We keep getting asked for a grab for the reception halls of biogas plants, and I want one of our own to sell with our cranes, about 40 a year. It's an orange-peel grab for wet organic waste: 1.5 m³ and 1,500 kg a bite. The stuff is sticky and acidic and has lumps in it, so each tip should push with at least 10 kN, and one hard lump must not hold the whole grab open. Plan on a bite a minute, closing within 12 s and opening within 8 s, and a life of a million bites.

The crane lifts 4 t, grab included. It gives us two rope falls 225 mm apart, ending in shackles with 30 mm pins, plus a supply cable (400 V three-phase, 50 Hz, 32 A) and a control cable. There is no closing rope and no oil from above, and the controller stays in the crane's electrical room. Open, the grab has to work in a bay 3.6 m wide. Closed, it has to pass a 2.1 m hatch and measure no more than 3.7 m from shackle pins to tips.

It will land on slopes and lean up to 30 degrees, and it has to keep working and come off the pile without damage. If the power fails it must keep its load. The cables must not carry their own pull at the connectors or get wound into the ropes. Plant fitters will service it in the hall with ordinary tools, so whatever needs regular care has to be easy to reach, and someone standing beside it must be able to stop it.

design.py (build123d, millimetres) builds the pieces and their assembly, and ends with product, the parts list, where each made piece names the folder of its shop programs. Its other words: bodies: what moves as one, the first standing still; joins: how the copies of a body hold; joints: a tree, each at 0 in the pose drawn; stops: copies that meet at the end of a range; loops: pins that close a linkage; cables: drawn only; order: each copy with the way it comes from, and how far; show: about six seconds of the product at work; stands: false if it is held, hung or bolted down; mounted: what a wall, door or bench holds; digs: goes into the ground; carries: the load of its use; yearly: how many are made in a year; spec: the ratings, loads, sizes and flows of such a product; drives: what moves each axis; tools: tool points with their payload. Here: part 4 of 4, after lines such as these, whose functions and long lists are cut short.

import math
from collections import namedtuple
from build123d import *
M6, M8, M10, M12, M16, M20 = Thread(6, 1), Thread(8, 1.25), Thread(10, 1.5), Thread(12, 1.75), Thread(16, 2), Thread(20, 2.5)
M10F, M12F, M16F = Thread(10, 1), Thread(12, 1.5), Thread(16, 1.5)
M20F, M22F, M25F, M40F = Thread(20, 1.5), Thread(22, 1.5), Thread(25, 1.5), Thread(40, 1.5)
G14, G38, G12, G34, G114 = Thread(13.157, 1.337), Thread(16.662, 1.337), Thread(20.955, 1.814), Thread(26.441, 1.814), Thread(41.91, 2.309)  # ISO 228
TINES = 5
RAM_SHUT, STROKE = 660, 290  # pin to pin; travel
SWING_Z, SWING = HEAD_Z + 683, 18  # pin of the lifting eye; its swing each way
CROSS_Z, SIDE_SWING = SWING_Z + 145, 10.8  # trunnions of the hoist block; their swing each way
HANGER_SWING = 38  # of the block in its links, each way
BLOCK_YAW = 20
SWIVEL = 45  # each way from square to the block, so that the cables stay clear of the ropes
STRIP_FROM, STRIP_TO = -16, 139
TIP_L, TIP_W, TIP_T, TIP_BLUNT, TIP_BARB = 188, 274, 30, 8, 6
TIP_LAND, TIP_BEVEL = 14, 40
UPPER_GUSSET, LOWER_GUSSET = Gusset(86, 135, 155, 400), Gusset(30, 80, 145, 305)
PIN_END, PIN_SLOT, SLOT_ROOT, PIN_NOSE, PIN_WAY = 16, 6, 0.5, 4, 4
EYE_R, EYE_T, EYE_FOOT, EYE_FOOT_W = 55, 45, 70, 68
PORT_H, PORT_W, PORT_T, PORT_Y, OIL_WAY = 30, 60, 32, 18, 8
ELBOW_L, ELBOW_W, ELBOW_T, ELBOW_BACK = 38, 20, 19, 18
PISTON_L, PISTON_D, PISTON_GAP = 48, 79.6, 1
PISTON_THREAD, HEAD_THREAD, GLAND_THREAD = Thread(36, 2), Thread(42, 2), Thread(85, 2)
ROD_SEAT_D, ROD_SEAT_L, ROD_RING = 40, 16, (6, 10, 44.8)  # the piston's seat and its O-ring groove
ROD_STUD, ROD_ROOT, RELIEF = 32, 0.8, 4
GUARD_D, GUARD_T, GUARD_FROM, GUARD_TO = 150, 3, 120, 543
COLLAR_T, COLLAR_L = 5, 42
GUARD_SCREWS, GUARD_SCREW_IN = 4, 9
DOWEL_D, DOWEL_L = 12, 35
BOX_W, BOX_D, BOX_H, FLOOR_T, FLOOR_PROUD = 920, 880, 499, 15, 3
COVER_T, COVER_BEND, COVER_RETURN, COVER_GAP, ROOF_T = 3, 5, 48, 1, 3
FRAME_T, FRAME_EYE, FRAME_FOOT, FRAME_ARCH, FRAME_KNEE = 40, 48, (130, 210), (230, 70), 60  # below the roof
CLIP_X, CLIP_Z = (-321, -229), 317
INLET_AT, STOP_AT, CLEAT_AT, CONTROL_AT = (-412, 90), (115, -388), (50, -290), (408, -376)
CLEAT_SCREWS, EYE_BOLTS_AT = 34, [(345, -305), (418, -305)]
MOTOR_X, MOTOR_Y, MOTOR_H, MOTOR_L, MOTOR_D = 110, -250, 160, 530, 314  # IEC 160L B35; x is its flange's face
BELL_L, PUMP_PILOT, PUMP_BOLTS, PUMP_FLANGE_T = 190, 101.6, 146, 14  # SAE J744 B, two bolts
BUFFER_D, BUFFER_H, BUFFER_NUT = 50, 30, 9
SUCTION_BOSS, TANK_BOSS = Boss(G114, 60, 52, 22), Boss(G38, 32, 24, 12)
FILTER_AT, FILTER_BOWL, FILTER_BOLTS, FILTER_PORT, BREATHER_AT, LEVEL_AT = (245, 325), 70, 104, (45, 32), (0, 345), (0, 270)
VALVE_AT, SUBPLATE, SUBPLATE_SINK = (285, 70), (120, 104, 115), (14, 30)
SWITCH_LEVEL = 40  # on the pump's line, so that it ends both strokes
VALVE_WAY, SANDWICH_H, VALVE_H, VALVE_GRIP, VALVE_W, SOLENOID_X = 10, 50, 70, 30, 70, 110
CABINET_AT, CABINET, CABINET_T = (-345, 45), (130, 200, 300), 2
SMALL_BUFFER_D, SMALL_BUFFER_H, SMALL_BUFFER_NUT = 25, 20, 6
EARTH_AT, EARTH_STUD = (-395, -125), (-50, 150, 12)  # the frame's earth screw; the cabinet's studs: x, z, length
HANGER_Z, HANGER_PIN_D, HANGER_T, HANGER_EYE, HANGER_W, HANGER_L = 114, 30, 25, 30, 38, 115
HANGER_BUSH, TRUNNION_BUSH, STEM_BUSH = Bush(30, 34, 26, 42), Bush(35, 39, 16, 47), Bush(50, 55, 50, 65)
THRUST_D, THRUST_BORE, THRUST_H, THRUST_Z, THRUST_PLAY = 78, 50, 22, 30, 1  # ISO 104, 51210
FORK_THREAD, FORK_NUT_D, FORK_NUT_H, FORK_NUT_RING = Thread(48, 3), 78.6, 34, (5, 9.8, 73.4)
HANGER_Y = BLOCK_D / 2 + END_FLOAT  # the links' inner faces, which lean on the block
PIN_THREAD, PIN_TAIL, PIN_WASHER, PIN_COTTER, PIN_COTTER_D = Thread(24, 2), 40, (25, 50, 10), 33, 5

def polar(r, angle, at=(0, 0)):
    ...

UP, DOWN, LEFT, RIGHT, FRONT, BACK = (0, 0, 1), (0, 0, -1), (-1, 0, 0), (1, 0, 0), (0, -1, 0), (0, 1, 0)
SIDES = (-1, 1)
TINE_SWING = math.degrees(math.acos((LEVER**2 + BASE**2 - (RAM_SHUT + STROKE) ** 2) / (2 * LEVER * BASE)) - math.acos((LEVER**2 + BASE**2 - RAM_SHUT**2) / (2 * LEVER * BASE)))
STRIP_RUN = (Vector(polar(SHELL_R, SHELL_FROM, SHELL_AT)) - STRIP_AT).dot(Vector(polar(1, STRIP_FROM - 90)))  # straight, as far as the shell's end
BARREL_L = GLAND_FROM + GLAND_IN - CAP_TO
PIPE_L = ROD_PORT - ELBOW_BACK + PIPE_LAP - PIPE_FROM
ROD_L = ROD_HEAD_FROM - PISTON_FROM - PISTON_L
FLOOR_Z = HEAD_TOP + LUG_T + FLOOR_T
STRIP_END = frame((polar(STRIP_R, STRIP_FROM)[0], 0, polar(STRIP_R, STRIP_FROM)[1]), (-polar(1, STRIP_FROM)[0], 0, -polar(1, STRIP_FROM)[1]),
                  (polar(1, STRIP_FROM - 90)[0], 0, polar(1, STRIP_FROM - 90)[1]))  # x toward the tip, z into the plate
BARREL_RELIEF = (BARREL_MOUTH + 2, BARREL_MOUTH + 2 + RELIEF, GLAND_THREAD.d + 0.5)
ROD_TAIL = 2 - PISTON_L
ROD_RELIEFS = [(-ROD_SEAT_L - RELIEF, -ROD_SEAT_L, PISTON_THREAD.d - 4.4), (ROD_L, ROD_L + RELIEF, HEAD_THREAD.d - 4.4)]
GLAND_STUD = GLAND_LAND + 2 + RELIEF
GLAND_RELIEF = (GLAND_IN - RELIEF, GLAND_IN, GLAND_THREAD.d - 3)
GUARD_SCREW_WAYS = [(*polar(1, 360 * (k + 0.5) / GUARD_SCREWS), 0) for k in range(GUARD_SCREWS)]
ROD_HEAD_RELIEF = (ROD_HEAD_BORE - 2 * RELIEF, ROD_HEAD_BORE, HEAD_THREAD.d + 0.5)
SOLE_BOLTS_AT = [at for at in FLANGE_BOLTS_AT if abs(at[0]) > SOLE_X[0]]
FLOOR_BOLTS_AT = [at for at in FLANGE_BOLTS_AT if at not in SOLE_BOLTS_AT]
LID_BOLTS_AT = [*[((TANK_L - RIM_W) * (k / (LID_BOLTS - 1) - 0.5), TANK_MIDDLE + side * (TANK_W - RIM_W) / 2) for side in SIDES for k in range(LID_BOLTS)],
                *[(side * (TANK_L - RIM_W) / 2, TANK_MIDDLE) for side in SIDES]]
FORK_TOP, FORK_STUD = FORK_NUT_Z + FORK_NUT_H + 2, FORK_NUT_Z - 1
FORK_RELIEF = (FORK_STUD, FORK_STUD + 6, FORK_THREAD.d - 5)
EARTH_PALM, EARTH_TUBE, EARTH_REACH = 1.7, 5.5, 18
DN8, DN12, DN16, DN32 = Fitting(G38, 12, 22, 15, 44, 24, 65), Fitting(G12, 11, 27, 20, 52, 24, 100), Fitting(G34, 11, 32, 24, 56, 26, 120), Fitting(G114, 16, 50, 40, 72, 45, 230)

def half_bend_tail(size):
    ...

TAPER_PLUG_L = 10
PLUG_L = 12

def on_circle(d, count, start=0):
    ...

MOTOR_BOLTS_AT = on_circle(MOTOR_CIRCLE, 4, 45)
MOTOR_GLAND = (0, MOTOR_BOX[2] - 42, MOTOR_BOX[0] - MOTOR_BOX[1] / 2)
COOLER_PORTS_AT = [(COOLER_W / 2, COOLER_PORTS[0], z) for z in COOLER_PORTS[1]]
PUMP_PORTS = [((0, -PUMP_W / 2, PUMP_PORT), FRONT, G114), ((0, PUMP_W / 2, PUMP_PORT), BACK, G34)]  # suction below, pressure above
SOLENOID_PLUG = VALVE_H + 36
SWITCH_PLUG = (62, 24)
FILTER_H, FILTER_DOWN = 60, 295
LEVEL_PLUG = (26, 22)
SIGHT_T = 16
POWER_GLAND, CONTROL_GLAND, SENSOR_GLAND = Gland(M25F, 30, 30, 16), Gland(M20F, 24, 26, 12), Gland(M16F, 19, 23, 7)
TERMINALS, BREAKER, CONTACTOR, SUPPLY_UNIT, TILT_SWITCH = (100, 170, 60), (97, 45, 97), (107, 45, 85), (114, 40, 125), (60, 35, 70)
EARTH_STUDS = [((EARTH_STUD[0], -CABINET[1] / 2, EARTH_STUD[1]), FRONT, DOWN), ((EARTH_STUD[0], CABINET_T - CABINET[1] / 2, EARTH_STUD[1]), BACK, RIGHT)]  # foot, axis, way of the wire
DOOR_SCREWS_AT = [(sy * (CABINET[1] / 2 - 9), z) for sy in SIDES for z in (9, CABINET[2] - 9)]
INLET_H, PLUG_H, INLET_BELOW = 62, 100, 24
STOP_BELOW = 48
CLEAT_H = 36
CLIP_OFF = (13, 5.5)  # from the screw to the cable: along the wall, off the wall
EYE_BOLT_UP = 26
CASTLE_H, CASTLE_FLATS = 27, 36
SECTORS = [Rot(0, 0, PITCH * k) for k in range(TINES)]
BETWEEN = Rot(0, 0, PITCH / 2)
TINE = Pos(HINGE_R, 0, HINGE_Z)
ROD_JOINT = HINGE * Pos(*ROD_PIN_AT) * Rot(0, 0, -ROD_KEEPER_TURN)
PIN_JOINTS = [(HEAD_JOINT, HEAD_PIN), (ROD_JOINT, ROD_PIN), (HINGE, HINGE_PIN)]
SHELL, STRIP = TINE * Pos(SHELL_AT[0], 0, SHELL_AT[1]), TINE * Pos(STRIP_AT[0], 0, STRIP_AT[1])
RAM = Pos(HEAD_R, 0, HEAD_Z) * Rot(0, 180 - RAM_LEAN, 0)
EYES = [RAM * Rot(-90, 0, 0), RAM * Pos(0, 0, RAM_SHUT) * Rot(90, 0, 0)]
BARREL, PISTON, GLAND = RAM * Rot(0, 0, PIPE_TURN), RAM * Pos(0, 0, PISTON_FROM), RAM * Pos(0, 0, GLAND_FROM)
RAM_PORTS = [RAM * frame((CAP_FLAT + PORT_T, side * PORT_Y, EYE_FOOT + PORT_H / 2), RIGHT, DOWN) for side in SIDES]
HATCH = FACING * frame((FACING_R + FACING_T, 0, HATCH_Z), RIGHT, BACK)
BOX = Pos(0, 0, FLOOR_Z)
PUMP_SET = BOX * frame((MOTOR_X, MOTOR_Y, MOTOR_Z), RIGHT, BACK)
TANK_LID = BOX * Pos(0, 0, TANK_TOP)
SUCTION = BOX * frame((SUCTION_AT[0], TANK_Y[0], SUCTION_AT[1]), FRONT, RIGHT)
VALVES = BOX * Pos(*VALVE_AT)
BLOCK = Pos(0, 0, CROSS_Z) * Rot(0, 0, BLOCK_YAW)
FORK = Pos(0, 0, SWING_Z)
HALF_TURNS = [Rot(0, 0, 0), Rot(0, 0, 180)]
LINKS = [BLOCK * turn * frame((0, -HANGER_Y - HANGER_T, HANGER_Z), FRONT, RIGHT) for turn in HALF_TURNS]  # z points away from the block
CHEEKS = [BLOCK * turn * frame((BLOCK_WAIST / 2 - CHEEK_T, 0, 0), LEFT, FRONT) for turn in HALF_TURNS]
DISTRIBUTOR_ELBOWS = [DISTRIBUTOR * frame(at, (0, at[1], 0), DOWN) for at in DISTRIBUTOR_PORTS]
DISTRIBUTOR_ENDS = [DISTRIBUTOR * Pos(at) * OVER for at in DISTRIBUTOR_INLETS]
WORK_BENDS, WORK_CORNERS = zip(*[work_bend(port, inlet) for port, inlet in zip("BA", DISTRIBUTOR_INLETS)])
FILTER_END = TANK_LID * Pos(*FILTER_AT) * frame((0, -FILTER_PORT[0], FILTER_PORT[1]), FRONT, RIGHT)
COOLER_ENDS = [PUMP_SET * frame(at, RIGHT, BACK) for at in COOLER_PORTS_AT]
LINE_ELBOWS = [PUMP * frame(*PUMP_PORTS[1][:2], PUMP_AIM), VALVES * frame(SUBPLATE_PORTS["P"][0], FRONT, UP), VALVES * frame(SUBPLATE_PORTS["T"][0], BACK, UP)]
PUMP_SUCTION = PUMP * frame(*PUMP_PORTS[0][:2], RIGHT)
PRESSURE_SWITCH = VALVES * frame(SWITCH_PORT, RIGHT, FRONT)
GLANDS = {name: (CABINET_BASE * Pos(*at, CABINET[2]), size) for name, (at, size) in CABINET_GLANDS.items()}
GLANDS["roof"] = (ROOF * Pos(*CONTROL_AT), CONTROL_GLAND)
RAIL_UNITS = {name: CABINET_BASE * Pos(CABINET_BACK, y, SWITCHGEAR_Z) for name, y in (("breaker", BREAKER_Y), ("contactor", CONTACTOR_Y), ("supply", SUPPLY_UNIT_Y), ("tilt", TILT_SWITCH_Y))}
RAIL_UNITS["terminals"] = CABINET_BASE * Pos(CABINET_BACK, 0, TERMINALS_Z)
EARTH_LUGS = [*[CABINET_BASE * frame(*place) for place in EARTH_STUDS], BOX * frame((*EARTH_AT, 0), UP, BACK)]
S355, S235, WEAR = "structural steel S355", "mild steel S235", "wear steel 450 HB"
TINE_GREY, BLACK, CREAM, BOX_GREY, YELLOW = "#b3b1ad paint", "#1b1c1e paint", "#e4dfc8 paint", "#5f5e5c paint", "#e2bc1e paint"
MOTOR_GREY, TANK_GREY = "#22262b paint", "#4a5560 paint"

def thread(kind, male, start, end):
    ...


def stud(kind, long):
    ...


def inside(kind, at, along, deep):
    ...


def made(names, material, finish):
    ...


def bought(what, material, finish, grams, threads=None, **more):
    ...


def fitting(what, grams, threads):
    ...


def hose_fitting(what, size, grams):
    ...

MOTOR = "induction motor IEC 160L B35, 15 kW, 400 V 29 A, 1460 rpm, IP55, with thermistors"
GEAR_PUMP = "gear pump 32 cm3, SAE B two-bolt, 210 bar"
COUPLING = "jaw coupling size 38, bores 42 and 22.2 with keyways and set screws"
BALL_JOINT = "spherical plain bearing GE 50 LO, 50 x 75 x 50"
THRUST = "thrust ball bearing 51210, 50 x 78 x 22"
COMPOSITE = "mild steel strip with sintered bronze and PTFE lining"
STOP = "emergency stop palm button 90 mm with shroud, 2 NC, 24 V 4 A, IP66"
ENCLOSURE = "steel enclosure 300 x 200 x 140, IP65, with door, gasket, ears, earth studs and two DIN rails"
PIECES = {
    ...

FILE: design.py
    **made(["Front cover", "Back cover", "Left cover", "Right cover", "Roof", "Service lid", "Front vent"], S235, BOX_GREY),
    **made(["Side vent"], "stainless steel 304", "stainless steel"),
    **made(["Tank trough", "Tank front", "Tank back", "Tank rim", "Tank lid", "Tank foot", "Suction boss", "Tank boss"], S235, TANK_GREY),
    **made(["Tank baffle", "Suction pipe"], S235, "steel"),
    **made(["Tank gasket"], "rubber NBR", "black rubber"),
    **made(["Hub rib", "Far head lug"], S355, BLACK),
    **{name: {"bought": size, "finish": "zinc steel"} for name, size in {
        "Block screw": "ISO4762 M8x20", "Facing screw": "ISO7380 M8x16", "Keeper bolt": "ISO4017 M10x20", "Guard screw": "ISO7380 M8x12", "Flange screw": "ISO4762 M20x35",
        "Cover screw": "ISO7380 M8x16", "Vent screw": "ISO7380 M6x16", "Cleat screw": "ISO4762 M6x50", "Sole screw": "ISO4762 M20x60", "Piston screw": "ISO4026 M8x16",
        "Nut M6": "ISO7040 M6", "Lid bolt": "ISO4017 M8x20", "Rail bolt": "ISO4017 M10x25", "Earth screw": "ISO4017 M6x12",
        "Washer M10": "ISO7089 M10", "Washer M12": "ISO7089 M12", "Washer M16": "ISO7089 M16",
        "Motor foot bolt": "ISO4017 M12x35", "Motor flange bolt": "ISO4017 M16x40", "Pump screw": "ISO4762 M12x35", "Tank bolt": "ISO4017 M10x20", "Filter bolt": "ISO4017 M8x20",
        "Subplate screw": "ISO4762 M8x100", "Valve screw": "ISO4762 M6x140", "Distributor screw": "ISO4762 M8x40",
        "Cabinet screw": "ISO4762 M6x8", "Door screw": "ISO4762 M6x20"}.items()},
    "Dowel": {"bought": "ISO2338 12x35"},
    "Weld nut": bought("hexagon weld nut DIN 929 M8", "steel", BOX_GREY, 5, [inside(M8, (0, 0, -0.9), UP, 7.4)]),
    "Earth lug": bought("bare ring terminal 6 mm2, M6", "copper, tinned", "tin", 2.1),
    "Cover stud": bought("weld stud M8 x 25, ISO 13918 PT, steel 4.8", S235, BOX_GREY, 9),
    "Hanger bush": bought("flanged composite bush 30 x 34 x 26, flange 42", COMPOSITE, "tin-plated steel", 46),
    "Trunnion bush": bought("flanged composite bush 35 x 39 x 16, flange 47", COMPOSITE, "tin-plated steel", 36),
    "Stem bush": bought("wrapped bronze bush with flange and grease pockets, ISO 3547, 50 x 55 x 50", "phosphor bronze", "bronze", 190),
    "Swing bush": bought("hardened tension bush with grease grooves, DIN 1498, 40 x 50 x 40", "spring steel", "blackened steel", 220),
    "Bearing circlip": bought("bore circlip DIN 472 75 x 2.5", "spring steel", "blackened steel", 22, flexible=True),
    "Thrust housing washer": bought(THRUST, "bearing steel 100Cr6", "ground steel", 136.9),
    "Thrust balls": bought(THRUST, "bearing steel 100Cr6 balls in a pressed steel cage", "bright steel", 92.5),
    "Thrust shaft washer": bought(THRUST, "bearing steel 100Cr6", "ground steel", 140.6),
    "Castle nut": fitting("castle nut DIN 935 M24 x 2", 125, [inside(PIN_THREAD, (0, 0, 0), UP, CASTLE_H)]),
    "Pin washer": bought("heavy washer DIN 7349, 25 x 50 x 10", "steel", "zinc steel", 115),
    "Castle nut pin": bought("spring pin ISO 8752 5 x 36", "spring steel", "blackened steel", 3.5),
    "Trunnion pin": bought("spring pin ISO 8752 8 x 90", "spring steel", "blackened steel", 22),
    "Lock pin": bought("spring pin ISO 8752 12 x 120", "spring steel", "blackened steel", 68),
    "Hook nut seal": bought("O-ring 73 x 3.5, NBR 70", "rubber NBR", "black rubber", 3),
    "Hatch plug": bought("rubber blanking grommet for a 66 mm hole", "rubber EPDM", "dark grey rubber", 20),
    "Grease nipple": bought("grease nipple M10x1, DIN 71412 A, straight, stainless", "stainless steel 304", "stainless steel", 6, stud(M10F, 5.5)),
    "Bearing outer ring": bought(BALL_JOINT, "bearing steel 100Cr6", "blackened steel", 270),
    "Bearing inner ring": bought(BALL_JOINT, "bearing steel 100Cr6", "blackened steel", 340),
    "Dirt seal": bought("O-ring 92 x 6, NBR 90", "rubber NBR", "black rubber", 10),
    "Gland O-ring": bought("O-ring 73 x 4, NBR 90", "rubber NBR", "black rubber", 4),
    "Piston O-ring": bought("O-ring 39.5 x 3, NBR 90", "rubber NBR", "black rubber", 1),
    "Rod seal": bought("polyurethane lip seal for a 50 mm rod, groove 60 x 8, 400 bar", "TPU", "blue plastic", 6),
    "Wiper": bought("rod wiper seal 50 x 58 x 5, lip to 8, for an ISO 6195 type A housing, polyurethane", "TPU", "blue plastic", 4),
    "Piston seal": bought("double-acting piston seal for an ISO 7425-1 groove 80 x 64.5 x 6.3, energised by an NBR ring, 400 bar", "rubber NBR", "black rubber", 16),
    "Guide ring": bought("split guide strip 80 x 77 x 9.5, acetal", "acetal (POM)", "white plastic", 8, flexible=True),
    "Hose end DN8": hose_fitting("end DN8, 45 degrees, 350 bar, with G3/8", DN8, 105),
    "Hose elbow DN8": hose_fitting("elbow DN8, 350 bar, with G3/8", DN8, 125),
    "Hose end DN12": hose_fitting("end DN12, 280 bar, with G1/2", DN12, 170),
    "Hose elbow DN12": hose_fitting("elbow DN12, 45 degrees, 280 bar, with G1/2", DN12, 210),
    "Hose end DN16": hose_fitting("end DN16, 280 bar, with G3/4", DN16, 260),
    "Hose elbow DN16": hose_fitting("elbow DN16, 280 bar, with G3/4", DN16, 390),
    "Suction tail": hose_fitting("end DN32 with G1 1/4", DN32, 600),
    "Suction elbow": hose_fitting("elbow DN32 with G1 1/4", DN32, 1100),
    "Suction strainer": fitting("in-tank suction strainer G1 1/4, 125 um, 90 l/min", 400, stud(G114, DN32.stud)),
    "Gallery plug": fitting("taper screw plug DIN 906 M16 x 1.5", 12, stud(M16F, TAPER_PLUG_L)),
    "Elbow plug": fitting("taper screw plug DIN 906 M12 x 1.5", 7, stud(M12F, TAPER_PLUG_L)),
    "Drain plug": fitting("screw plug DIN 908 G3/8 with bonded seal", 26, stud(G38, PLUG_L)),
    "Banjo bolt": fitting("banjo bolt G3/8 with bonded seals", 50, stud(G38, SIGHT_T + 12)),
    "Sight gauge": bought("oil level sight gauge, 200 mm centres", "PA6", "black plastic", 160),
    "Return filter": bought("tank-top return filter, 10 um, 90 l/min, G3/4, with gasket, bypass, indicator and outlet pipe", "aluminium",
                            "aluminium", 1300, [inside(G34, (0, -FILTER_PORT[0], FILTER_PORT[1]), BACK, 18)]),
    "Breather": bought("filler breather cap G3/4, 10 um", "PA6", "black plastic", 120, stud(G34, 14)),
    "Level switch": bought("oil level and temperature switch G1/2, 24 V, 70 C", "brass", "brass", 240, stud(G12, 14)),
    "Pressure switch": bought("pressure switch G1/4, 20 to 250 bar, 24 V", "steel", "zinc steel", 180, stud(G14, 11)),
    "Relief valve": bought("sandwich relief valve ISO 4401-05, P to T, set to 180 bar", "cast iron", "blackened steel", 2900),
    "Holding valve": bought("sandwich dual counterbalance valve ISO 4401-05, 120 l/min, pilot ratio 4.5, set to 220 bar", "cast iron", "blackened steel", 3300),
    "Directional valve": bought("solenoid valve 4/3 ISO 4401-05, all ports open to T at rest, 2 coils 24 V 36 W", "cast iron", "blue paint", 5600),
    "Motor": bought(MOTOR, "aluminium", MOTOR_GREY, 80000),
    "Motor cowl": bought(MOTOR, "mild steel", MOTOR_GREY, 2500),
    "Motor rotor": bought(MOTOR, "steel C45", "steel", 33000),
    "Bell housing": bought("bell housing 350 x 190, IEC 160 to SAE B, with oil cooler for the return line, 5 kW at 40 K, G3/4", "aluminium", "aluminium", 14000,
                           [*[inside(M16, (*at, 0), UP, 26) for at in MOTOR_BOLTS_AT], *[inside(M12, (*at, BELL_L), DOWN, 26) for at in on_circle(PUMP_BOLTS, 2)],
                            *[inside(G34, at, LEFT, 18) for at in COOLER_PORTS_AT]]),
    "Cooler fan": bought("impeller 190 mm of the bell housing's cooler, for a size 38 coupling hub", "aluminium", "aluminium", 340),
    "Motor hub": bought(COUPLING, "cast iron", "blackened steel", 1300),
    "Pump hub": bought(COUPLING, "cast iron", "blackened steel", 1600),
    "Coupling spider": bought(COUPLING, "TPU", "orange plastic", 70),
    "Pump": bought(GEAR_PUMP, "cast iron", "black paint", 11500, [inside(kind, at, -Vector(way), 21) for at, way, kind in PUMP_PORTS]),
    "Pump shaft": bought(GEAR_PUMP, "steel", "ground steel", 1000),
    "Motor buffer": bought("rubber buffer mount 50 x 30 M10, tapped hole, stud cut to 15", "rubber NR",
                           "black rubber", 150, [*stud(M10, FLOOR_T), inside(M10, (0, 0, BUFFER_H), DOWN, BUFFER_NUT)]),
    "Cabinet buffer": bought("rubber buffer mount 25 x 20 M6, tapped hole, stud cut to 15", "rubber NR", "black rubber",
                             28, [*stud(M6, FLOOR_T), inside(M6, (0, 0, SMALL_BUFFER_H), DOWN, SMALL_BUFFER_NUT)]),
    "Cabinet": bought(ENCLOSURE, "steel", "light grey paint", 3500, [*[inside(M6, (-CABINET[0] / 2, *at), RIGHT, 14) for at in DOOR_SCREWS_AT],
                                                                     *[thread(M6, True, at, Vector(at) + Vector(along) * EARTH_STUD[2]) for at, along, _ in EARTH_STUDS]]),
    "Cabinet door": bought(ENCLOSURE, "steel", "light grey paint", 1100),
    "Terminal strip": bought("DIN rail terminal strip, 35 ways in two tiers, 690 V 41 A, with earth terminals and fuses 2 A and 5 A", "PA6 V0", "grey plastic", 700),
    "Breaker": bought("motor circuit breaker 400 V 27 to 32 A, thermal and magnetic, trips on a lost phase", "PA6 V0", "grey plastic", 380),
    "Contactor": bought("contactor 15 kW 32 A AC-3, coil 24 V", "PA6 V0", "dark grey plastic", 600),
    "Power supply": bought("DIN rail power supply 400 V to 24 V 5 A, 120 W", "aluminium", "aluminium", 600),
    "Tilt switch": bought("DIN rail tilt switch, 30 degrees, 24 V", "PA6 V0", "black plastic", 120),
    "Power inlet": bought("appliance inlet 3P+E 400 V 32 A, IP67, M40 x 1.5", "PA6 V0", "dark grey plastic", 260, stud(M40F, INLET_BELOW)),
    "Power plug": bought("cable connector 3P+E 400 V 32 A, IP67, with cord grip", "PA6 V0", "#c9cdb4 plastic", 280),
    "Inlet nut": fitting("lock nut M40 x 1.5", 26, [inside(M40F, (0, 0, 0), UP, 6)]),
    "Stop button": bought(STOP, "PA6 V0", "#9aa39a plastic", 170, stud(M22F, 16)),
    "Stop button head": bought(STOP, "PA6 V0", "#d8463e plastic", 70),
    "Stop button nut": fitting("lock nut M22 x 1.5", 9, [inside(M22F, (0, 0, 0), UP, 5)]),
    "Cable cleat": bought("cable clamp DIN 3015, 16 mm", "PP", "black plastic", 40),
    "Cable clip": bought("P-clip 7 mm, rubber-lined, M6", "steel", "zinc steel", 6),
    "Eye bolt": fitting("eye bolt DIN580 M12, 340 kg", 170, stud(M12, 20.5)),
    **{f"Cable gland M{size.thread.d}": bought(f"cable gland M{size.thread.d} x 1.5, nylon, IP68", "PA6", "black plastic", grams, stud(size.thread, 10))
       for size, grams in ((POWER_GLAND, 20), (CONTROL_GLAND, 12), (SENSOR_GLAND, 7))},
    **{f"Gland nut M{kind.d}": bought(f"lock nut M{kind.d} x 1.5, nylon", "PA6", "black plastic", 3, [inside(kind, (0, 0, 0), UP, high)])
       for kind, high in ((M25F, 6), (M20F, 6), (M16F, 5))},
}
PIECES["Barrel"]["threads"] = [inside(GLAND_THREAD, (0, 0, BARREL_L), DOWN, BARREL_L - BARREL_RELIEF[1])]
PIECES["Gland"]["threads"] = [thread(GLAND_THREAD, True, (0, 0, GLAND_STUD), (0, 0, GLAND_RELIEF[0]))]
PIECES["Piston"]["threads"] = [inside(PISTON_THREAD, (0, 0, 0), UP, PISTON_L - ROD_SEAT_L - 1)]
PIECES["Rod"]["threads"] = [thread(PISTON_THREAD, True, (0, 0, ROD_TAIL), (0, 0, ROD_RELIEFS[0][0])),
                            thread(HEAD_THREAD, True, (0, 0, ROD_RELIEFS[1][1]), (0, 0, ROD_L + ROD_STUD))]
PIECES["Rod head"]["threads"] = [inside(HEAD_THREAD, (0, 0, 0), UP, ROD_HEAD_RELIEF[0])]
PIECES["Swivel fork"]["threads"] = [thread(FORK_THREAD, True, (0, 0, FORK_RELIEF[1]), (0, 0, FORK_TOP))]
PIECES["Hook nut"]["threads"] = [inside(FORK_THREAD, (0, 0, 0), UP, FORK_NUT_H)]


def spot(place, at=(0, 0, 0)):
    return (place * Pos(at)).position


def way(place, along=UP):
    return spot(place, along) - spot(place)


def many(name, last, first=1):
    return [f"{name}-{n}" for n in range(first, last + 1)]


def ones(*names):
    return [f"{name}-1" for name in names]


def put(names, along=None, travel=0, **more):
    step = {"put": [names] if isinstance(names, str) else names, **more}
    return {**step, "from": list(along), "travel": travel} if along else step


def fetch(names, *moves):
    return put(names, path=[list(move) for move in moves])


def group(name, *steps):
    return {"group": name, "steps": list(steps)}


def joined(how, first, *others):
    return [[first, other, how] for other in others]


PER_TINE = {"Web": 2, "Neck plate": 2, "Upper gusset": 2, "Lower gusset": 2, "Rod boss": 2, "Hinge bush": 2, "Dirt seal": 2,
            "Hub lug": 2, "Keeper": 3, "Keeper bolt": 6, "Grease nipple": 3, "Facing screw": 3,
            "Cylinder eye": 2, "Bearing outer ring": 2, "Bearing inner ring": 2, "Bearing circlip": 2, "Guide ring": 2, "Guard screw": GUARD_SCREWS, "Hose end DN8": 2}


def one(name, k, n=0):
    """The n-th copy of a piece at tine k."""
    return f"{name}-{PER_TINE.get(name, 1) * k + n + 1}"


def each(k, *names):
    return [one(name, k, n) for name in names for n in range(PER_TINE.get(name, 1))]


def eye_set(k, n):
    return [one(name, k, n) for name in ("Cylinder eye", "Bearing outer ring", "Bearing circlip")]


def pin_set(k, n):
    return [one(("Head pin", "Rod pin", "Hinge pin")[n], k), one("Keeper", k, n), one("Keeper bolt", k, 2 * n), one("Keeper bolt", k, 2 * n + 1), one("Grease nipple", k, n)]


def nut_set(n):
    return [f"{name}-{n}" for name in ("Pin washer", "Castle nut", "Castle nut pin")]


BODIES = {"links": [*many("Hanger link", 2), *many("Hanger bush", 2)], "cage": ["Thrust balls-1"],
          "crosshead": [*ones("Crosshead", "Stem bush", "Thrust housing washer"), *many("Trunnion", 2), *many("Trunnion pin", 2), "Grease nipple-17"],
          "fork": [*ones("Swivel fork", "Thrust shaft washer", "Hook nut", "Hook nut seal", "Lock pin", "Swing pin"), *nut_set(2), "Grease nipple-16"],
          "pump shaft": ones("Motor rotor", "Motor hub", "Cooler fan", "Coupling spider", "Pump hub", "Pump shaft")}
THRUST_AT = list(spot(BLOCK, (0, 0, THRUST_Z + THRUST_H / 2)))
JOINTS = [{"name": "hanger", "type": "hinge", "on": "links", "moves": "block", "at": list(spot(BLOCK, (0, 0, HANGER_Z))),
           "axis": list(way(BLOCK, BACK)), "range": [-HANGER_SWING, HANGER_SWING], "holds_by": "load"},
          {"name": "side swing", "type": "hinge", "on": "block", "moves": "crosshead", "at": list(spot(BLOCK)),
           "axis": list(way(BLOCK, RIGHT)), "range": [-SIDE_SWING, SIDE_SWING], "holds_by": "load"},
          {"name": "swivel", "type": "hinge", "on": "crosshead", "moves": "fork", "at": THRUST_AT, "axis": list(UP), "range": [BLOCK_YAW - SWIVEL, BLOCK_YAW + SWIVEL]},
          {"name": "ball cage", "type": "hinge", "on": "crosshead", "moves": "cage", "at": THRUST_AT, "axis": list(UP)},
          {"name": "swing", "type": "hinge", "on": "fork", "moves": "frame", "at": list(spot(FORK)), "axis": list(BACK), "range": [-SWING, SWING], "holds_by": "load"},
          {"name": "pump", "type": "hinge", "on": "frame", "moves": "pump shaft", "at": list(spot(PUMP_SET)), "axis": list(RIGHT)}]
STOPS = [*[{"joint": "hanger", "at": side * HANGER_SWING, "between": ["Hanger link-1", screw]} for side, screw in zip(SIDES, ("Block screw-3", "Block screw-2"))],
         *[{"joint": "side swing", "at": side * SIDE_SWING, "between": ["Swivel fork-1", face]} for side, face in zip(SIDES, many("Block face", 2))],
         *[{"joint": "swivel", "at": BLOCK_YAW + side * SWIVEL, "between": ["Lock pin-1", "Crosshead-1"]} for side in SIDES],
         *[{"joint": "swing", "at": side * SWING, "between": ["Swivel fork-1", "Lifting frame-1"]} for side in SIDES]]
LOOPS, DRIVES, TOOLS, JOINS, AHEAD, HANG, CLOSE_UP = [], [], [], [], [], [], []

# 180 bar on 80/50 gives 90 kN out and 55 kN in; 44 l/min shuts the five tines in 10 s and opens them in 6 s.
# On a lever of 190 to 240 that is 17 to 22 kN m at each hinge, and 12 to 16 kN at the tip.
# The holding valve keeps the grip without power only with the grab fully shut and its hoses sound; it keeps the tines from running ahead of the oil, and yields at 220 bar.
RELIEF_BAR, HOLDING_BAR, PUSH, PULL, PAYLOAD = 180, 220, 90000, 55000, 1500
for k, sector in enumerate(SECTORS):
    tine, barrel, rod, ram = (f"{name} {k + 1}" for name in ("tine", "barrel", "rod", "cylinder"))
    out, across, axis, inward = way(sector, RIGHT), way(sector, BACK), way(sector * RAM), way(sector * RAM, RIGHT)
    radial = lambda angle: way(sector, (polar(1, angle)[0], 0, polar(1, angle)[1]))
    BODIES[tine] = [*each(k, "Shell", "Web", "Neck plate", "Back strip", "Tip", "Upper gusset", "Lower gusset", "Diaphragm", "Hinge boss", "Rod boss", "Hinge bush", "Dirt seal"),
                    *pin_set(k, 1), one("Bearing inner ring", k, 1)]
    BODIES[barrel] = [*each(k, "Barrel", "Cylinder cap", "Port block", "Feed pipe", "Port elbow", "Elbow plug", "Gland", "Gland O-ring", "Rod seal", "Wiper", "Hose end DN8"), *eye_set(k, 0)]
    BODIES[rod] = [*each(k, "Rod", "Piston", "Piston screw", "Piston seal", "Guide ring", "Piston O-ring", "Rod head", "Guard tube", "Guard collar", "Guard screw"), *eye_set(k, 1)]
    JOINTS += [{"name": f"head pin {k + 1}", "type": "hinge", "on": "frame", "moves": barrel, "at": list(spot(sector * RAM)), "axis": list(across)},
               {"name": ram, "type": "slide", "on": barrel, "moves": rod, "at": list(spot(sector * GLAND)), "axis": list(axis), "range": [0, STROKE]},
               {"name": tine, "type": "hinge", "on": "frame", "moves": tine, "at": list(spot(sector * TINE)), "axis": list(across)}]
    LOOPS.append({"between": [rod, tine], "at": list(spot(sector * ROD_JOINT)), "axis": list(across)})
    STOPS += [{"joint": ram, "at": 0, "between": [one("Web", k), one("Stop pad", k)]}, {"joint": ram, "at": STROKE, "between": each(k, "Piston", "Gland")}]
    DRIVES.append({"joint": ram, "by": each(k, "Barrel", "Piston"), "rated": PULL, "peak": PUSH, "speed": 30, "brake": True})
    TOOLS.append({"on": one("Tip", k), "at": list(spot(sector * STRIP * STRIP_END, (STRIP_RUN + TIP_L, 0, TIP_LAND))), "payload_kg": PAYLOAD / TINES})

    # MAG welds. Full penetration: the K bevels of eyes, hub lugs and the lifting frame's feet, the barrel's V groove, the head lugs' heels,
    # and the butts of the strip on the webs and of the tip on strip and shell, which are ground flush.
    # The head lugs have fillets of 5 throat over both sides of the heel and along the head plate; the heel's is carried round its lower end, and its toe there is ground.
    # Other seams are fillets with a leg of 0.7 of the thinner plate.
    # The port elbow's fillet has a leg of 5 along its sides, and of 3 across its ends, under pipe and plug.
    # All threads without a lock nut take locking compound, which also seals the taper plugs and the threads through the tank's lid and rim.
    for n in range(2):
        JOINS += joined("weld", one("Web", k, n), *each(k, "Shell", "Back strip", "Hinge boss"), *[one(name, k, n) for name in ("Neck plate", "Rod boss", "Upper gusset", "Lower gusset")])
        JOINS += joined("weld", one("Neck plate", k, n), *each(k, "Shell", "Back strip", "Diaphragm", "Hinge boss"), one("Rod boss", k, n))
        JOINS += joined("weld", one("Shell", k), one("Upper gusset", k, n), one("Lower gusset", k, n))
        JOINS += joined("weld", one("Hub lug", k, n), "Hub floor-1", "Hub ring-1") + joined("weld", one(("Head lug", "Far head lug")[n], k), "Head plate-1", "Column tube-1")
        JOINS += joined("press", one("Hinge boss", k), one("Hinge bush", k, n)) + joined("press", *eye_set(k, n)[:2])
    JOINS += joined("weld", one("Hub rib", k), *ones("Column tube", "Hub floor", "Hub ring"), one("Hub lug", k, 1), one("Hub lug", (k + 1) % TINES, 0))
    JOINS += joined("weld", one("Stop pad", k), "Hub ring-1", "Column tube-1")
    JOINS += joined("weld", one("Tip", k), *each(k, "Back strip", "Shell")) + joined("weld", *each(k, "Facing", "Hatch plate")) + joined("snap", *each(k, "Hatch plug", "Facing"))
    JOINS += joined("weld", one("Cylinder cap", k), *each(k, "Barrel", "Port block"), one("Cylinder eye", k, 0)) + joined("weld", *each(k, "Barrel", "Port elbow"))
    JOINS += joined("solder", *each(k, "Feed pipe", "Port block", "Port elbow")) + joined("weld", one("Rod head", k), one("Cylinder eye", k, 1)) + joined("weld", *each(k, "Guard tube", "Guard collar"))

    def bearing(n):
        side = way(sector * EYES[n])
        return [put([one("Bearing outer ring", k, n), one("Bearing inner ring", k, n)], side, 55), put(one("Bearing circlip", k, n), side, 15)]

    def pinned(n):
        joint, pin = PIN_JOINTS[n]
        pin_copy, keeper, *bolts, nipple = pin_set(k, n)
        between = way(sector * BETWEEN.inverse(), RIGHT)
        away = [[between * 300], [Vector(UP) * 380, between * 600], [Vector(DOWN) * 300]][n]
        return [fetch(pin_copy, -across * (2 * pin.half + (22 if n == 1 else 2)), *away), fetch(keeper, way(sector * joint, LEFT) * (PIN_SLOT + 1), -across * 40, *away),
                fetch(bolts, -across * 40, *away), fetch(nipple, -across * 14, *away)]

    AHEAD += [
        group(f"web {k + 1}", put(one("Web", k, 1)), put(one("Neck plate", k, 1), -across, 10)),
        group(tine, put(one("Web", k, 0)), put(one("Neck plate", k, 0), across, 10), put(one("Hinge boss", k), across, 20), put(one("Diaphragm", k), across, 10),
              put(f"@web {k + 1}", across, 20),
              put(one("Rod boss", k, 0), -across, 45), put(one("Rod boss", k, 1), across, 45), put(one("Shell", k), -radial(75), 300), put(one("Back strip", k), radial(62), 300),
              put(one("Tip", k), radial(STRIP_FROM - 90), 20),
              *[put(one(name, k, n), across * side + radial(size.angle), 60)
                for name, size in (("Upper gusset", UPPER_GUSSET), ("Lower gusset", LOWER_GUSSET)) for n, side in enumerate(SIDES)],
              *[put(one(name, k, n), across * side, 60) for name in ("Hinge bush", "Dirt seal") for n, side in enumerate(SIDES)]),
        group(f"gland {k + 1}", put(one("Gland", k)), *[put(one(name, k), in_place="opened") for name in ("Rod seal", "Wiper", "Gland O-ring")]),
        group(f"piston {k + 1}", put(one("Piston", k)), *[put(name, in_place="opened") for name in (*each(k, "Piston O-ring", "Piston seal"), one("Guide ring", k, 1))]),
        group(rod, put(one("Rod head", k)), put(one("Cylinder eye", k, 1), axis, 10), *bearing(1), put(one("Rod", k), -axis, ROD_STUD + 3),
              put(f"@gland {k + 1}", -axis, ROD_L + PISTON_L), put(f"@piston {k + 1}", -axis, PISTON_L),
              put(one("Piston screw", k), across, 24), put(one("Guide ring", k, 0), in_place="opened")),
        group(f"guard {k + 1}", put(one("Guard tube", k)), put(one("Guard collar", k), -axis, COLLAR_L + 2)),
        group(ram, put(one("Barrel", k)), put(one("Port elbow", k), way(sector * BARREL, RIGHT), 10), put(one("Cylinder cap", k), -axis, 10), put(one("Cylinder eye", k, 0), -axis, 10),
              put(one("Port block", k), inward, 10), put(one("Feed pipe", k), axis, PIPE_L + ELBOW_L), put(one("Elbow plug", k), axis, TAPER_PLUG_L + 2),
              *bearing(0), put(f"@{rod}", axis, BARREL_L), put(f"@guard {k + 1}", axis, RAM_SHUT + EYE_R - GUARD_FROM),
              *[put(one("Guard screw", k, n), way(sector * RAM, along), 14) for n, along in enumerate(GUARD_SCREW_WAYS)], put(each(k, "Hose end DN8"), inward, 14)),
        group(f"facing {k + 1}", put(one("Facing", k)), put(one("Hatch plate", k), way(sector * HATCH), 5), put(one("Hatch plug", k), way(sector * HATCH), 12))]
    HANG += [put(f"@{ram}", out, 200), *pinned(0), put(f"@{tine}", out, 260), *pinned(2), *pinned(1)]
    CLOSE_UP += [put(f"@facing {k + 1}", way(sector * HATCH), 120), put(each(k, "Facing screw"), way(sector * HATCH), 18)]

JOINS += [*[pair for face in many("Block face", 2) for pair in joined("weld", face, *many("Block cheek", 2), *many("Block end", 2))],
          *joined("press", "Crosshead-1", "Stem bush-1", *many("Trunnion", 2), *many("Trunnion pin", 2)), *joined("press", "Swivel fork-1", "Lock pin-1"),
          *[[f"{seat}-{n}", f"{bush}-{n}", "press"] for seat, bush in (("Hanger link", "Hanger bush"), ("Block cheek", "Trunnion bush")) for n in (1, 2)],
          *joined("press", "Lifting frame-1", "Swing bush-1"), *joined("press", "Hanger pin-1", "Castle nut pin-1"), *joined("press", "Swing pin-1", "Castle nut pin-2"),
          *joined("weld", "Column tube-1", *ones("Hub floor", "Hub ring", "Head plate")),
          *joined("weld", "Head plate-1", "Flange-1"), *joined("press", "Flange-1", *many("Dowel", 2)),
          *joined("weld", "Box floor-1", *many("Sole plate", 2), *many("Corner post", 4), "Anchor post-1"), *joined("weld", "Anchor post-1", "Anchor plate-1"),
          *joined("weld", "Lifting frame-1", *many("Sole plate", 2), "Distributor arm-1"),
          *joined("weld", "Roof-1", *many("Weld nut", 4)), *joined("weld", "Left cover-1", *many("Cover stud", 2)), *joined("weld", "Right cover-1", *many("Cover stud", 4, 3)),
          *joined("weld", "Tank trough-1", *ones("Tank front", "Tank back", "Tank rim"), *many("Tank foot", 2), *many("Tank boss", 3)),
          *joined("weld", "Tank front-1", *ones("Tank rim", "Tank baffle", "Suction boss")), *joined("weld", "Tank back-1", *ones("Tank rim", "Tank baffle")),
          *joined("weld", "Suction pipe-1", *many("Suction boss", 2)), *joined("weld", "Tank baffle-1", "Suction boss-2"), *joined("press", "Motor hub-1", "Cooler fan-1"),
          *joined("press", "Motor rotor-1", "Motor hub-1"), *joined("press", "Pump shaft-1", "Pump hub-1"),  # push fits on keys, locked by the hubs' set screws
          *joined("press", "Power inlet-1", "Power plug-1"),  # plugged in, and locked by its bayonet ring
          *joined("snap", "Cabinet-1", *ones("Terminal strip", "Breaker", "Contactor", "Power supply", "Tilt switch"))]
DRIVES.append({"joint": "pump", "by": ["Motor-1", "Motor rotor-1"], "rated": 98, "peak": 250, "speed": 8760, "brake": False})

CABINET_GLAND_COPIES = [*many("Cable gland M25", 2), "Cable gland M20-1", *many("Cable gland M16", 5)]
ORDER = [
    put("Column tube-1"), put("Hub ring-1", DOWN, 150), put("Hub floor-1", DOWN, 10), put("Head plate-1", UP, 10), put("Flange-1", UP, 10),
    *[put(one("Hub rib", k), way(sector * BETWEEN, RIGHT), 70) for k, sector in enumerate(SECTORS)],
    *[put(each(k, "Hub lug", "Head lug", "Far head lug"), way(sector, RIGHT), 150) for k, sector in enumerate(SECTORS)],
    *[put(one("Stop pad", k), way(sector, (1, 0, 1)), 150) for k, sector in enumerate(SECTORS)], put(many("Dowel", 2), UP, DOWEL_L),
    *AHEAD, *HANG,
    group("floor", put("Box floor-1"), put([*many("Sole plate", 2), *many("Corner post", 4), "Anchor post-1"], UP, 10), put(ones("Lifting frame", "Anchor plate"), UP, 10),
          put("Distributor arm-1", BACK, 10), put("Swing bush-1", FRONT, FRAME_T + 2)),
    put("@floor", UP, 20), put(many("Flange screw", len(FLOOR_BOLTS_AT)), UP, 38), put(many("Sole screw", len(SOLE_BOLTS_AT)), UP, 62),
    put("Earth lug-3", UP, 10), put("Earth screw-1", UP, 14),
    put(many("Motor buffer", 4), UP, 18), put(many("Motor rail", 2), UP, 20), put(many("Washer M10", 4), UP, 10), put(many("Rail bolt", 4), UP, 27),
    group("pump", put(ones("Pump", "Pump shaft")), put("Pump hub-1", LEFT, 45), put("Suction elbow-1", DOWN, 20), put("Hose elbow DN16-1", UP, 14)),
    group("pump set", put(ones("Motor", "Motor cowl", "Motor rotor")), put("Motor hub-1", RIGHT, 50), put("Cooler fan-1", RIGHT, 65), put("Coupling spider-1", RIGHT, 25),
          put("Bell housing-1", RIGHT, 140), put(many("Hose end DN16", 3, 2), BACK, 14),
          *[fetch(f"{name}-{n + 1}", (-back, 0, 0), (0, *at)) for name, back in (("Washer M16", 2), ("Motor flange bolt", 41)) for n, at in enumerate(MOTOR_BOLTS_AT)],
          put("@pump", RIGHT, 80), put(many("Washer M12", 6, 5), RIGHT, 10), put(many("Pump screw", 2), RIGHT, 37)),
    fetch("@pump set", (0, 0, 20), (0, 50, 0), (0, 0, 520)), *[group(f"foot bolt {n}", put(f"Motor foot bolt-{n}"), put(f"Washer M12-{n}", DOWN, 36)) for n in range(1, 5)],
    *[fetch(f"@foot bolt {n}", (0, 0, 32.7), (0, side * 66, 0), (0, 0, 500)) for n, side in enumerate((-1, -1, 1, 1), 1)],
    *CLOSE_UP,
    group("baffle", put("Tank baffle-1"), put("Suction boss-2", LEFT, 10), put("Suction pipe-1", RIGHT, 10)),
    group("tank", put("Tank trough-1"), put("Tank front-1", FRONT, 10), put("Suction boss-1", FRONT, 10), put("@baffle", BACK, 250), put("Tank back-1", BACK, 10),
          put("Tank rim-1", UP, 10), put([*many("Tank foot", 2), "Tank boss-3"], DOWN, 10), put(many("Tank boss", 2), LEFT, 10),
          fetch("Suction strainer-1", (-20, 0, 0), (0, 0, 380)), put("Tank gasket-1", UP, 10), put("Tank lid-1", UP, 10), put(many("Lid bolt", len(LID_BOLTS_AT)), UP, 22),
          put("Sight gauge-1", LEFT, 10), put(many("Banjo bolt", 2), LEFT, 30), put("Drain plug-1", DOWN, 14), put("Suction tail-1", FRONT, 20),
          put(ones("Return filter", "Breather", "Level switch"), UP, FILTER_DOWN + 5), put(many("Filter bolt", 2), UP, 22), put("Hose end DN16-1", FRONT, 14)),
    put("@tank", UP, 520), put(many("Tank bolt", 4), UP, 22),
    group("subplate", put("Subplate-1"), put("Hose elbow DN12-2", LEFT, 14), put("Hose elbow DN12-1", LEFT, 14), put("Hose elbow DN16-2", FRONT, 14),
          put("Hose elbow DN16-3", BACK, 14), put("Pressure switch-1", RIGHT, 14)),
    put("@subplate", UP, 520), put(many("Subplate screw", 4), UP, 132),
    *[put(name, UP, 400) for name in ones("Relief valve", "Holding valve", "Directional valve")], put(many("Valve screw", 4), UP, 182),
    group("distributor", put("Distributor-1"), put(many("Gallery plug", 2), LEFT, 12), put(many("Gallery plug", 4, 3), RIGHT, 12)),
    put("@distributor", UP, 120), put(many("Distributor screw", 2), DOWN, 42), put(many("Hose end DN12", 2), DOWN, 14),
    *[fetch(f"Hose elbow DN8-{n + 1}", way(at) * (DN8.stud + 0.3), Vector(UP) * 120) for n, at in enumerate(DISTRIBUTOR_ELBOWS)],
    group("cabinet", put("Cabinet-1"), put(CABINET_GLAND_COPIES, UP, 12),
          fetch([name.replace("Cable gland", "Gland nut") for name in CABINET_GLAND_COPIES], (0, 0, -30), (-150, 0, 0)),
          put("Earth lug-1", FRONT, 14), put("Nut M6-15", FRONT, 14), *[fetch(name, (0, 14, 0), (-40, 0, 0)) for name in ("Earth lug-2", "Nut M6-16")],
          put(ones("Terminal strip", "Breaker", "Contactor", "Power supply", "Tilt switch"), LEFT, 130), put("Cabinet door-1", LEFT, 10), put(many("Door screw", 4), LEFT, 22)),
    put(many("Cabinet buffer", 4), UP, 18), put("@cabinet", UP, 500), put(many("Cabinet screw", 4), UP, 12),
    group("left cover", put("Left cover-1"), put(many("Cover stud", 2), RIGHT, 10), put("Side vent-1", LEFT, 10),
          put(many("Vent screw", 6, 3), LEFT, 18), put(many("Nut M6", 6, 3), RIGHT, 12)),
    group("right cover", put("Right cover-1"), put(many("Cover stud", 4, 3), LEFT, 10), put("Side vent-2", RIGHT, 10),
          put(many("Vent screw", 10, 7), RIGHT, 18), put(many("Nut M6", 10, 7), LEFT, 12)),
    group("front cover", put("Front cover-1"), put("Front vent-1", FRONT, 10),
          put([*many("Vent screw", 2), *many("Vent screw", 12, 11)], FRONT, 18), put(many("Cable clip", 2), BACK, 15),
          put([*many("Nut M6", 2), *many("Nut M6", 12, 11)], BACK, 13)),
    group("roof", put("Roof-1"), put(many("Weld nut", 4), DOWN, 10), put([*ones("Power inlet", "Cable cleat"), "Cable gland M20-2"], UP, 26),
          put(ones("Stop button", "Stop button head"), UP, 50), put(many("Cleat screw", 2), UP, 52),
          put([*ones("Inlet nut", "Stop button nut"), "Gland nut M20-2", *many("Nut M6", 14, 13)], DOWN, 48)),
    put("@front cover", FRONT, 60), put("Back cover-1", BACK, 60), put("@left cover", LEFT, 30), put("@right cover", RIGHT, 30),
    put(many("Cover screw", 8), LEFT, 18), put(many("Cover screw", 16, 9), RIGHT, 18), put("@roof", UP, 160), put(many("Cover screw", 20, 17), UP, 18), put(many("Eye bolt", 2), UP, 26),
    put("Service lid-1", UP, 10), put(many("Cover screw", 24, 21), UP, 18), put("Power plug-1", UP, 30),
    group("crosshead", put("Crosshead-1"), put("Stem bush-1", DOWN, STEM_BUSH.long + 2)),
    group("hook nut", put("Hook nut-1"), put("Hook nut seal-1", in_place="opened")),
    *[group(f"link {n}", put(f"Hanger link-{n}"), put(f"Hanger bush-{n}", way(at), HANGER_BUSH.long + 2)) for n, at in enumerate(LINKS, 1)],
    group("block", put("Block face-1"), put(many("Block cheek", 2), way(BLOCK, BACK), 60),
          put(many("Block end", 2), way(BLOCK, BACK), 20), put("Block face-2", way(BLOCK, BACK), 60),
          *[put(f"Trunnion bush-{n}", way(at), TRUNNION_BUSH.long + 2) for n, at in enumerate(CHEEKS, 1)],
          put("@crosshead", UP, 200), put("Trunnion-1", way(BLOCK, LEFT), 50), put("Trunnion-2", way(BLOCK, RIGHT), 50), put(many("Trunnion pin", 2), UP, 190),
          fetch("Grease nipple-17", way(BLOCK, RIGHT) * 8, Vector(UP) * 140), put("Swivel fork-1", DOWN, 170),
          put(ones("Thrust housing washer", "Thrust balls", "Thrust shaft washer"), UP, 150), put("@hook nut", UP, 130), fetch("Lock pin-1", Vector(LEFT) * 200),
          put("Block lid-1", UP, 30), put(many("Block screw", 4), way(BLOCK, FRONT), 22), put(many("Block screw", 8, 5), way(BLOCK, BACK), 22),
          put("@link 1", UP, 90), put("@link 2", UP, 90), put("Hanger pin-1", way(BLOCK, FRONT), 300),
          put("Pin washer-1", way(BLOCK, BACK), 42), put("Castle nut-1", way(BLOCK, BACK), 32), put("Castle nut pin-1", way(BLOCK, RIGHT), 38)),
    put("@block", UP, 100), put("Swing pin-1", FRONT, 125), put("Pin washer-2", BACK, 42), put("Castle nut-2", BACK, 32), put("Castle nut pin-2", UP, 38), put("Grease nipple-16", FRONT, 8)]


def put_copies(steps):
    return [name for step in steps for name in (put_copies(step["steps"]) if "group" in step else step["put"]) if name[0] != "@"]


BODIES["block"] = [*[name for name in put_copies(ORDER) if name.startswith(("Block", "Hanger pin", "Trunnion bush"))], *nut_set(1)]
BODIES["frame"] = [name for name in put_copies(ORDER) if not any(name in listed for listed in BODIES.values())]


def laid(d, finish, corners, radius=None, first="frame", body="frame"):
    """A cable or hose along straight runs between corners, with round bends."""
    radius, points = radius or 3.3 * d, [Vector(p) for p in corners]
    ways = [(b - a).normalized() for a, b in zip(points, points[1:])]
    through = [(points[0], ways[0])]
    for corner, a, b in zip(points[1:], ways, ways[1:]):
        half = math.radians(a.get_angle(b)) / 2
        reach = radius * math.tan(half)
        bend = [(corner - a * reach, a), (corner + (b - a).normalized() * radius * (1 / math.cos(half) - 1), (a + b).normalized()), (corner + b * reach, b)]
        through += [p for p in (bend if half > 0.3 else bend[::2]) if (p[0] - through[-1][0]).length > 4]
    through = [p for p in through if (p[0] - points[-1]).length > 4] + [(points[-1], ways[-1])]
    return {"d": d, "finish": finish, "through": [[body if n else first, [round(v, 2) for v in at], [round(v, 4) for v in along]] for n, (at, along) in enumerate(through)]}


def box_points(*points):
    return [spot(BOX, at) for at in points]


def elbow_end(place, size, more=0):
    return spot(place, (size.long + more, 0, size.rise))


def straight_end(place, size, more=0):
    return spot(place, (0, 0, size.long + more))


def at_level(point, z):
    return (point.X, point.Y, z)


def hose(size, *corners, first="frame"):
    return laid(size.hose, RUBBER, corners, size.radius, first)


def from_cabinet(name, level, *onward):
    """From the terminal strip up through its gland to a level above the floor, and on."""
    place, size = GLANDS[name]
    top = spot(place)
    return laid(size.cable, RUBBER, [(top.X, top.Y, spot(RAIL_UNITS["terminals"]).Z + TERMINALS[2] / 2), (top.X, top.Y, FLOOR_Z + level), *onward])


def wire(finish, unit, size, x, y):
    """A core from the terminal strip down to a unit on the lower rail."""
    top = spot(RAIL_UNITS[unit], (-x, y, size[2] / 2))
    return laid(4, finish, [(top.X, top.Y, spot(RAIL_UNITS["terminals"]).Z - TERMINALS[2] / 2), top])


def bridge(finish, x):
    """A core from the breaker's lower terminal round to the contactor's."""
    a, b = (spot(RAIL_UNITS[unit], (-x, 0, -size[2] / 2)) for unit, size in (("breaker", BREAKER), ("contactor", CONTACTOR)))
    return laid(4, finish, [a, (a.X, a.Y, a.Z - 22), (b.X, b.Y, a.Z - 22), b])


RUBBER, CABLE_YELLOW, ROPE, EARTH_GREEN = "black rubber", "#c5c27a plastic", "steel", "#7fb52a plastic"
PHASES = [("brown plastic", 38), ("black plastic", 55), ("grey plastic", 72)]
CRANE_Z = CROSS_Z + 330  # ropes and cables run on to the crane

# Hoses are compact wire-braid hose, SAE 100R19, 280 bar, whose least inside radii are 55, 90 and 100; the suction hose is SAE 100R4, least radius 200
# Oil: strainer, pump, subplate and valves, distributor, cylinders; back through the cooler and the filter.
# A bite a minute makes 1.7 kW of heat, which the cooler sheds at 14 K over the box's air; the motor's fan drives that air from the left vent to the right one.
HOSE_X = 42  # from the column's axis
HOSE_PORTS = ((3, 1, 0, 2, 4), (4, 2, 0, 3, 1))  # each tine's port in the closing row and in the opening row
HOSE_KNEES, HOSE_RISE = ((140, 0, 0, 60, 180), (60, 20, 80, 100, 140)), (220, 200)  # levels at which each hose leans over, and at which each row rises again
HOSES = []
for k, sector in enumerate(SECTORS):
    for n, port in enumerate(RAM_PORTS):
        tail, top = port * half_bend_tail(DN8), elbow_end(DISTRIBUTOR_ELBOWS[TINES * n + HOSE_PORTS[n][k]], DN8)
        start = straight_end(tail, DN8)
        corner = spot(sector, start + way(tail) * (HOSE_X - start.X) / way(tail).X)
        HOSES.append(hose(DN8, spot(sector, start), corner, at_level(corner, FLOOR_Z + HOSE_KNEES[n][k]), at_level(top, FLOOR_Z + HOSE_RISE[n]), top, first=f"barrel {k + 1}"))
HOSES += [hose(DN12, straight_end(bend * half_bend_tail(DN12), DN12), corner, straight_end(end, DN12)) for bend, corner, end in zip(WORK_BENDS, WORK_CORNERS, DISTRIBUTOR_ENDS)]
PUMP_END, PRESSURE_END, RETURN_END = (elbow_end(elbow, DN16) for elbow in LINE_ELBOWS)
SUCTION_END = SUCTION * Pos(0, 0, SUCTION_BOSS.long)
HOSES += [
    hose(DN16, PUMP_END, at_level(PRESSURE_END, PUMP_END.Z), PRESSURE_END),
    hose(DN16, RETURN_END, at_level(RETURN_END, spot(COOLER_ENDS[0]).Z), straight_end(COOLER_ENDS[0], DN16, 45), straight_end(COOLER_ENDS[0], DN16)),
    hose(DN16, straight_end(COOLER_ENDS[1], DN16), straight_end(COOLER_ENDS[1], DN16, 60), straight_end(FILTER_END, DN16, 60), straight_end(FILTER_END, DN16)),
    hose(DN32, elbow_end(PUMP_SUCTION, DN32), elbow_end(PUMP_SUCTION, DN32, 60), straight_end(SUCTION_END, DN32, 60), straight_end(SUCTION_END, DN32))]

# Supply: 400 V three-phase and earth, 32 A, from the crane's reel by the yellow 4G6 cable, the plug and the inlet to the terminal strip; the crane fuses and isolates it.
# Earth: 6 mm2 from the terminal strip to the cabinet's stud, and from there past the rubber mounts to the frame's own screw; the motor's is in its cable.
# Motor: 400 V, 29 A, through the breaker and the contactor (32 A) by the "motor" cable, 4G6 with a pair for its thermistors, which report to the controller.
# Control rail: 24 V, 5 A, from the power supply, fused on both sides, through the stop button ("stop" cable), which drops the contactor's coil and both solenoids.
# Solenoids: 24 V, 1.5 A each, switched by the crane's controller through the "control" cable; "close" and "open" cables.
# Pressure switch ("pressure" cable), level and temperature switch ("level" cable), tilt switch: 24 V contacts, to the controller by the "control" cable.
SOLENOIDS = [spot(VALVES, (side * SOLENOID_X, 0, SUBPLATE[2] + 2 * SANDWICH_H + SOLENOID_PLUG)) for side in SIDES]
SWITCH_END, LEVEL_END = spot(PRESSURE_SWITCH, (SWITCH_PLUG[1], 0, SWITCH_PLUG[0])), spot(TANK_LID, (LEVEL_AT[0], LEVEL_AT[1] - LEVEL_PLUG[1], LEVEL_PLUG[0]))
CLIP_Y, CLIP_LEVEL = COVER_T + CLIP_OFF[1] - BOX_D / 2, CLIP_Z + CLIP_OFF[0]
ON_ROOF = BOX_H + ROOF_T
MOTOR_END = spot(PUMP_SET, Vector(MOTOR_GLAND) - (0, 0, 26))
EARTH_ENDS = [spot(lug, (EARTH_REACH, 0, EARTH_TUBE / 2)) for lug in EARTH_LUGS]
EARTH_TERMINAL = spot(RAIL_UNITS["terminals"], (-55, -80, -TERMINALS[2] / 2))
WIRING = [
    from_cabinet("supply", 385, *box_points((*INLET_AT, 445), (*INLET_AT, ON_ROOF - INLET_BELOW))),
    from_cabinet("motor", MOTOR_END.Z - FLOOR_Z, (-300, MOTOR_Y, MOTOR_END.Z), MOTOR_END),
    from_cabinet("control", 474, *box_points((-200, -70, 474), (CONTROL_AT[0], -70, 474), (CONTROL_AT[0], -250, 445), (*CONTROL_AT, 445),
                                             (*CONTROL_AT, ON_ROOF + 55), (470, CONTROL_AT[1], 680), (505, CONTROL_AT[1], CRANE_Z - FLOOR_Z))),
    from_cabinet("stop", 385, *box_points((-410, -20, 385), (-410, -330, 385), (-385, CLIP_Y, CLIP_LEVEL), (-180, CLIP_Y, CLIP_LEVEL),
                                          (40, -415, 410), (*STOP_AT, 410), (*STOP_AT, ON_ROOF - STOP_BELOW))),
    from_cabinet("close", 385, *box_points((-200, -46, 385), (VALVE_AT[0] - SOLENOID_X, -46, 385)), at_level(SOLENOIDS[0], FLOOR_Z + 385), SOLENOIDS[0]),
    from_cabinet("open", 396, *box_points((-200, -32, 396), (VALVE_AT[0] + SOLENOID_X, -32, 396)), at_level(SOLENOIDS[1], FLOOR_Z + 396), SOLENOIDS[1]),
    from_cabinet("pressure", 450, *box_points((-180, -45, 450), (435, -45, 450), (435, -45, SWITCH_LEVEL)), SWITCH_END - (0, 30, 0), SWITCH_END),
    from_cabinet("level", LEVEL_END.Z - FLOOR_Z, LEVEL_END - (0, 60, 0), LEVEL_END),
    *[wire(finish, unit, size, x, 0) for unit, size in (("breaker", BREAKER), ("contactor", CONTACTOR)) for finish, x in PHASES],
    *[bridge(finish, x) for finish, x in PHASES],
    laid(4, EARTH_GREEN, [EARTH_TERMINAL, at_level(EARTH_TERMINAL, EARTH_ENDS[1].Z), EARTH_ENDS[1] + (12, 0, 0), EARTH_ENDS[1]]),
    laid(4, EARTH_GREEN, [EARTH_ENDS[0], at_level(EARTH_ENDS[0], EARTH_ENDS[2].Z), EARTH_ENDS[2]], 30),
    *[wire(finish, "contactor", CONTACTOR, 18, y) for finish, y in (("red plastic", -10), ("blue plastic", 10))],
    *[wire(finish, "supply", SUPPLY_UNIT, x, y) for finish, x, y in (("brown plastic", 30, -8), ("black plastic", 30, 8), ("red plastic", 60, -8), ("blue plastic", 60, 8))],
    *[wire(finish, "tilt", TILT_SWITCH, 30, y) for finish, y in (("red plastic", -8), ("blue plastic", 8))],
    laid(POWER_GLAND.cable, CABLE_YELLOW, box_points((*INLET_AT, ON_ROOF + INLET_H + PLUG_H + 12), (*INLET_AT, 760), (-290, -90, 675),
                                                     (-90, CLEAT_AT[1], ON_ROOF + CLEAT_H / 2), (245, CLEAT_AT[1], ON_ROOF + CLEAT_H / 2),
                                                     (365, CLEAT_AT[1], 675), (412, CLEAT_AT[1], 865), (470, CLEAT_AT[1], CRANE_Z - FLOOR_Z))),
    *[laid(6, ROPE, box_points((x, y, ON_ROOF + EYE_BOLT_UP + 27), (x + 25, y, 680), (x + lean, y, CRANE_Z - FLOOR_Z)), 200) for (x, y), lean in zip(EYE_BOLTS_AT, (95, 130))]]
WIRING[2]["finish"] = CABLE_YELLOW
ROPE_Z = HANGER_Z + HANGER_L
ROPE_LOOP = [(0, -8, CRANE_Z - CROSS_Z + 60), (0, -42, ROPE_Z + 6), (0, 42, ROPE_Z + 6), (0, 8, CRANE_Z - CROSS_Z + 60)]
ROPES = [laid(12, ROPE, [spot(BLOCK * turn * Pos(0, -HANGER_Y - HANGER_T / 2), at) for at in ROPE_LOOP], 30, "links", "links") for turn in HALF_TURNS]

RAMS = [f"cylinder {k + 1}" for k in range(TINES)]
product = {
    "name": "Orange-peel waste grab, five tines, 1.5 m3",
    "yearly": 40,
    "pieces": PIECES,
    "bodies": BODIES,
    "joins": JOINS,
    "joints": JOINTS,
    "loops": LOOPS,
    "stops": STOPS,
    "drives": DRIVES,
    "tools": TOOLS,
    "cables": HOSES + WIRING + ROPES,
    "order": ORDER,
    "show": [{"move": {**{ram: STROKE for ram in RAMS}, "pump": 1440}, "seconds": 2.6},
             {"move": {"hanger": 1, "swing": 3, "side swing": 2, "swivel": 12, "ball cage": 6}, "seconds": 0.9},
             {"move": {"hanger": 0, "swing": 0, "side swing": 0, "swivel": 0, "ball cage": 0}, "seconds": 0.9},
             {"move": {**{ram: 0 for ram in RAMS}, "pump": 2520}, "seconds": 1.8}],
    "stands": False,
    "mounted": many("Hanger link", 2),
    "digs": [name for k in range(TINES) for name in each(k, "Tip", "Shell", "Back strip", "Web", "Upper gusset", "Lower gusset")],
    "carries": [{"on": many("Shell", TINES), "newtons": round(PAYLOAD * 9.81)}],
    "spec": {"grams": 2100000,
             "volts": 400, "watts": 15000,
             "work": [{"drive": RAMS[0], "by": "fluid", "out": "tine 1", "travel": round(TINE_SWING), "newtons": 17e6, "rated": PUSH}],
             "loads": [{"in": "Barrel-1", "bar": HOLDING_BAR}, {"on": "Tip-1", "newtons": 12000, "way": list(RIGHT)}],
             "flows": [{"of": "hydraulic oil", "bar": RELIEF_BAR, "in": list(spot(end, (0, 0, -DN12.stud - 3))), "out": list(spot(elbow, (0, 0, -DN8.stud - 3))), "bore": OIL_WAY - 1}
                       for end, elbow in zip(DISTRIBUTOR_ENDS, DISTRIBUTOR_ELBOWS[::TINES])]},
}
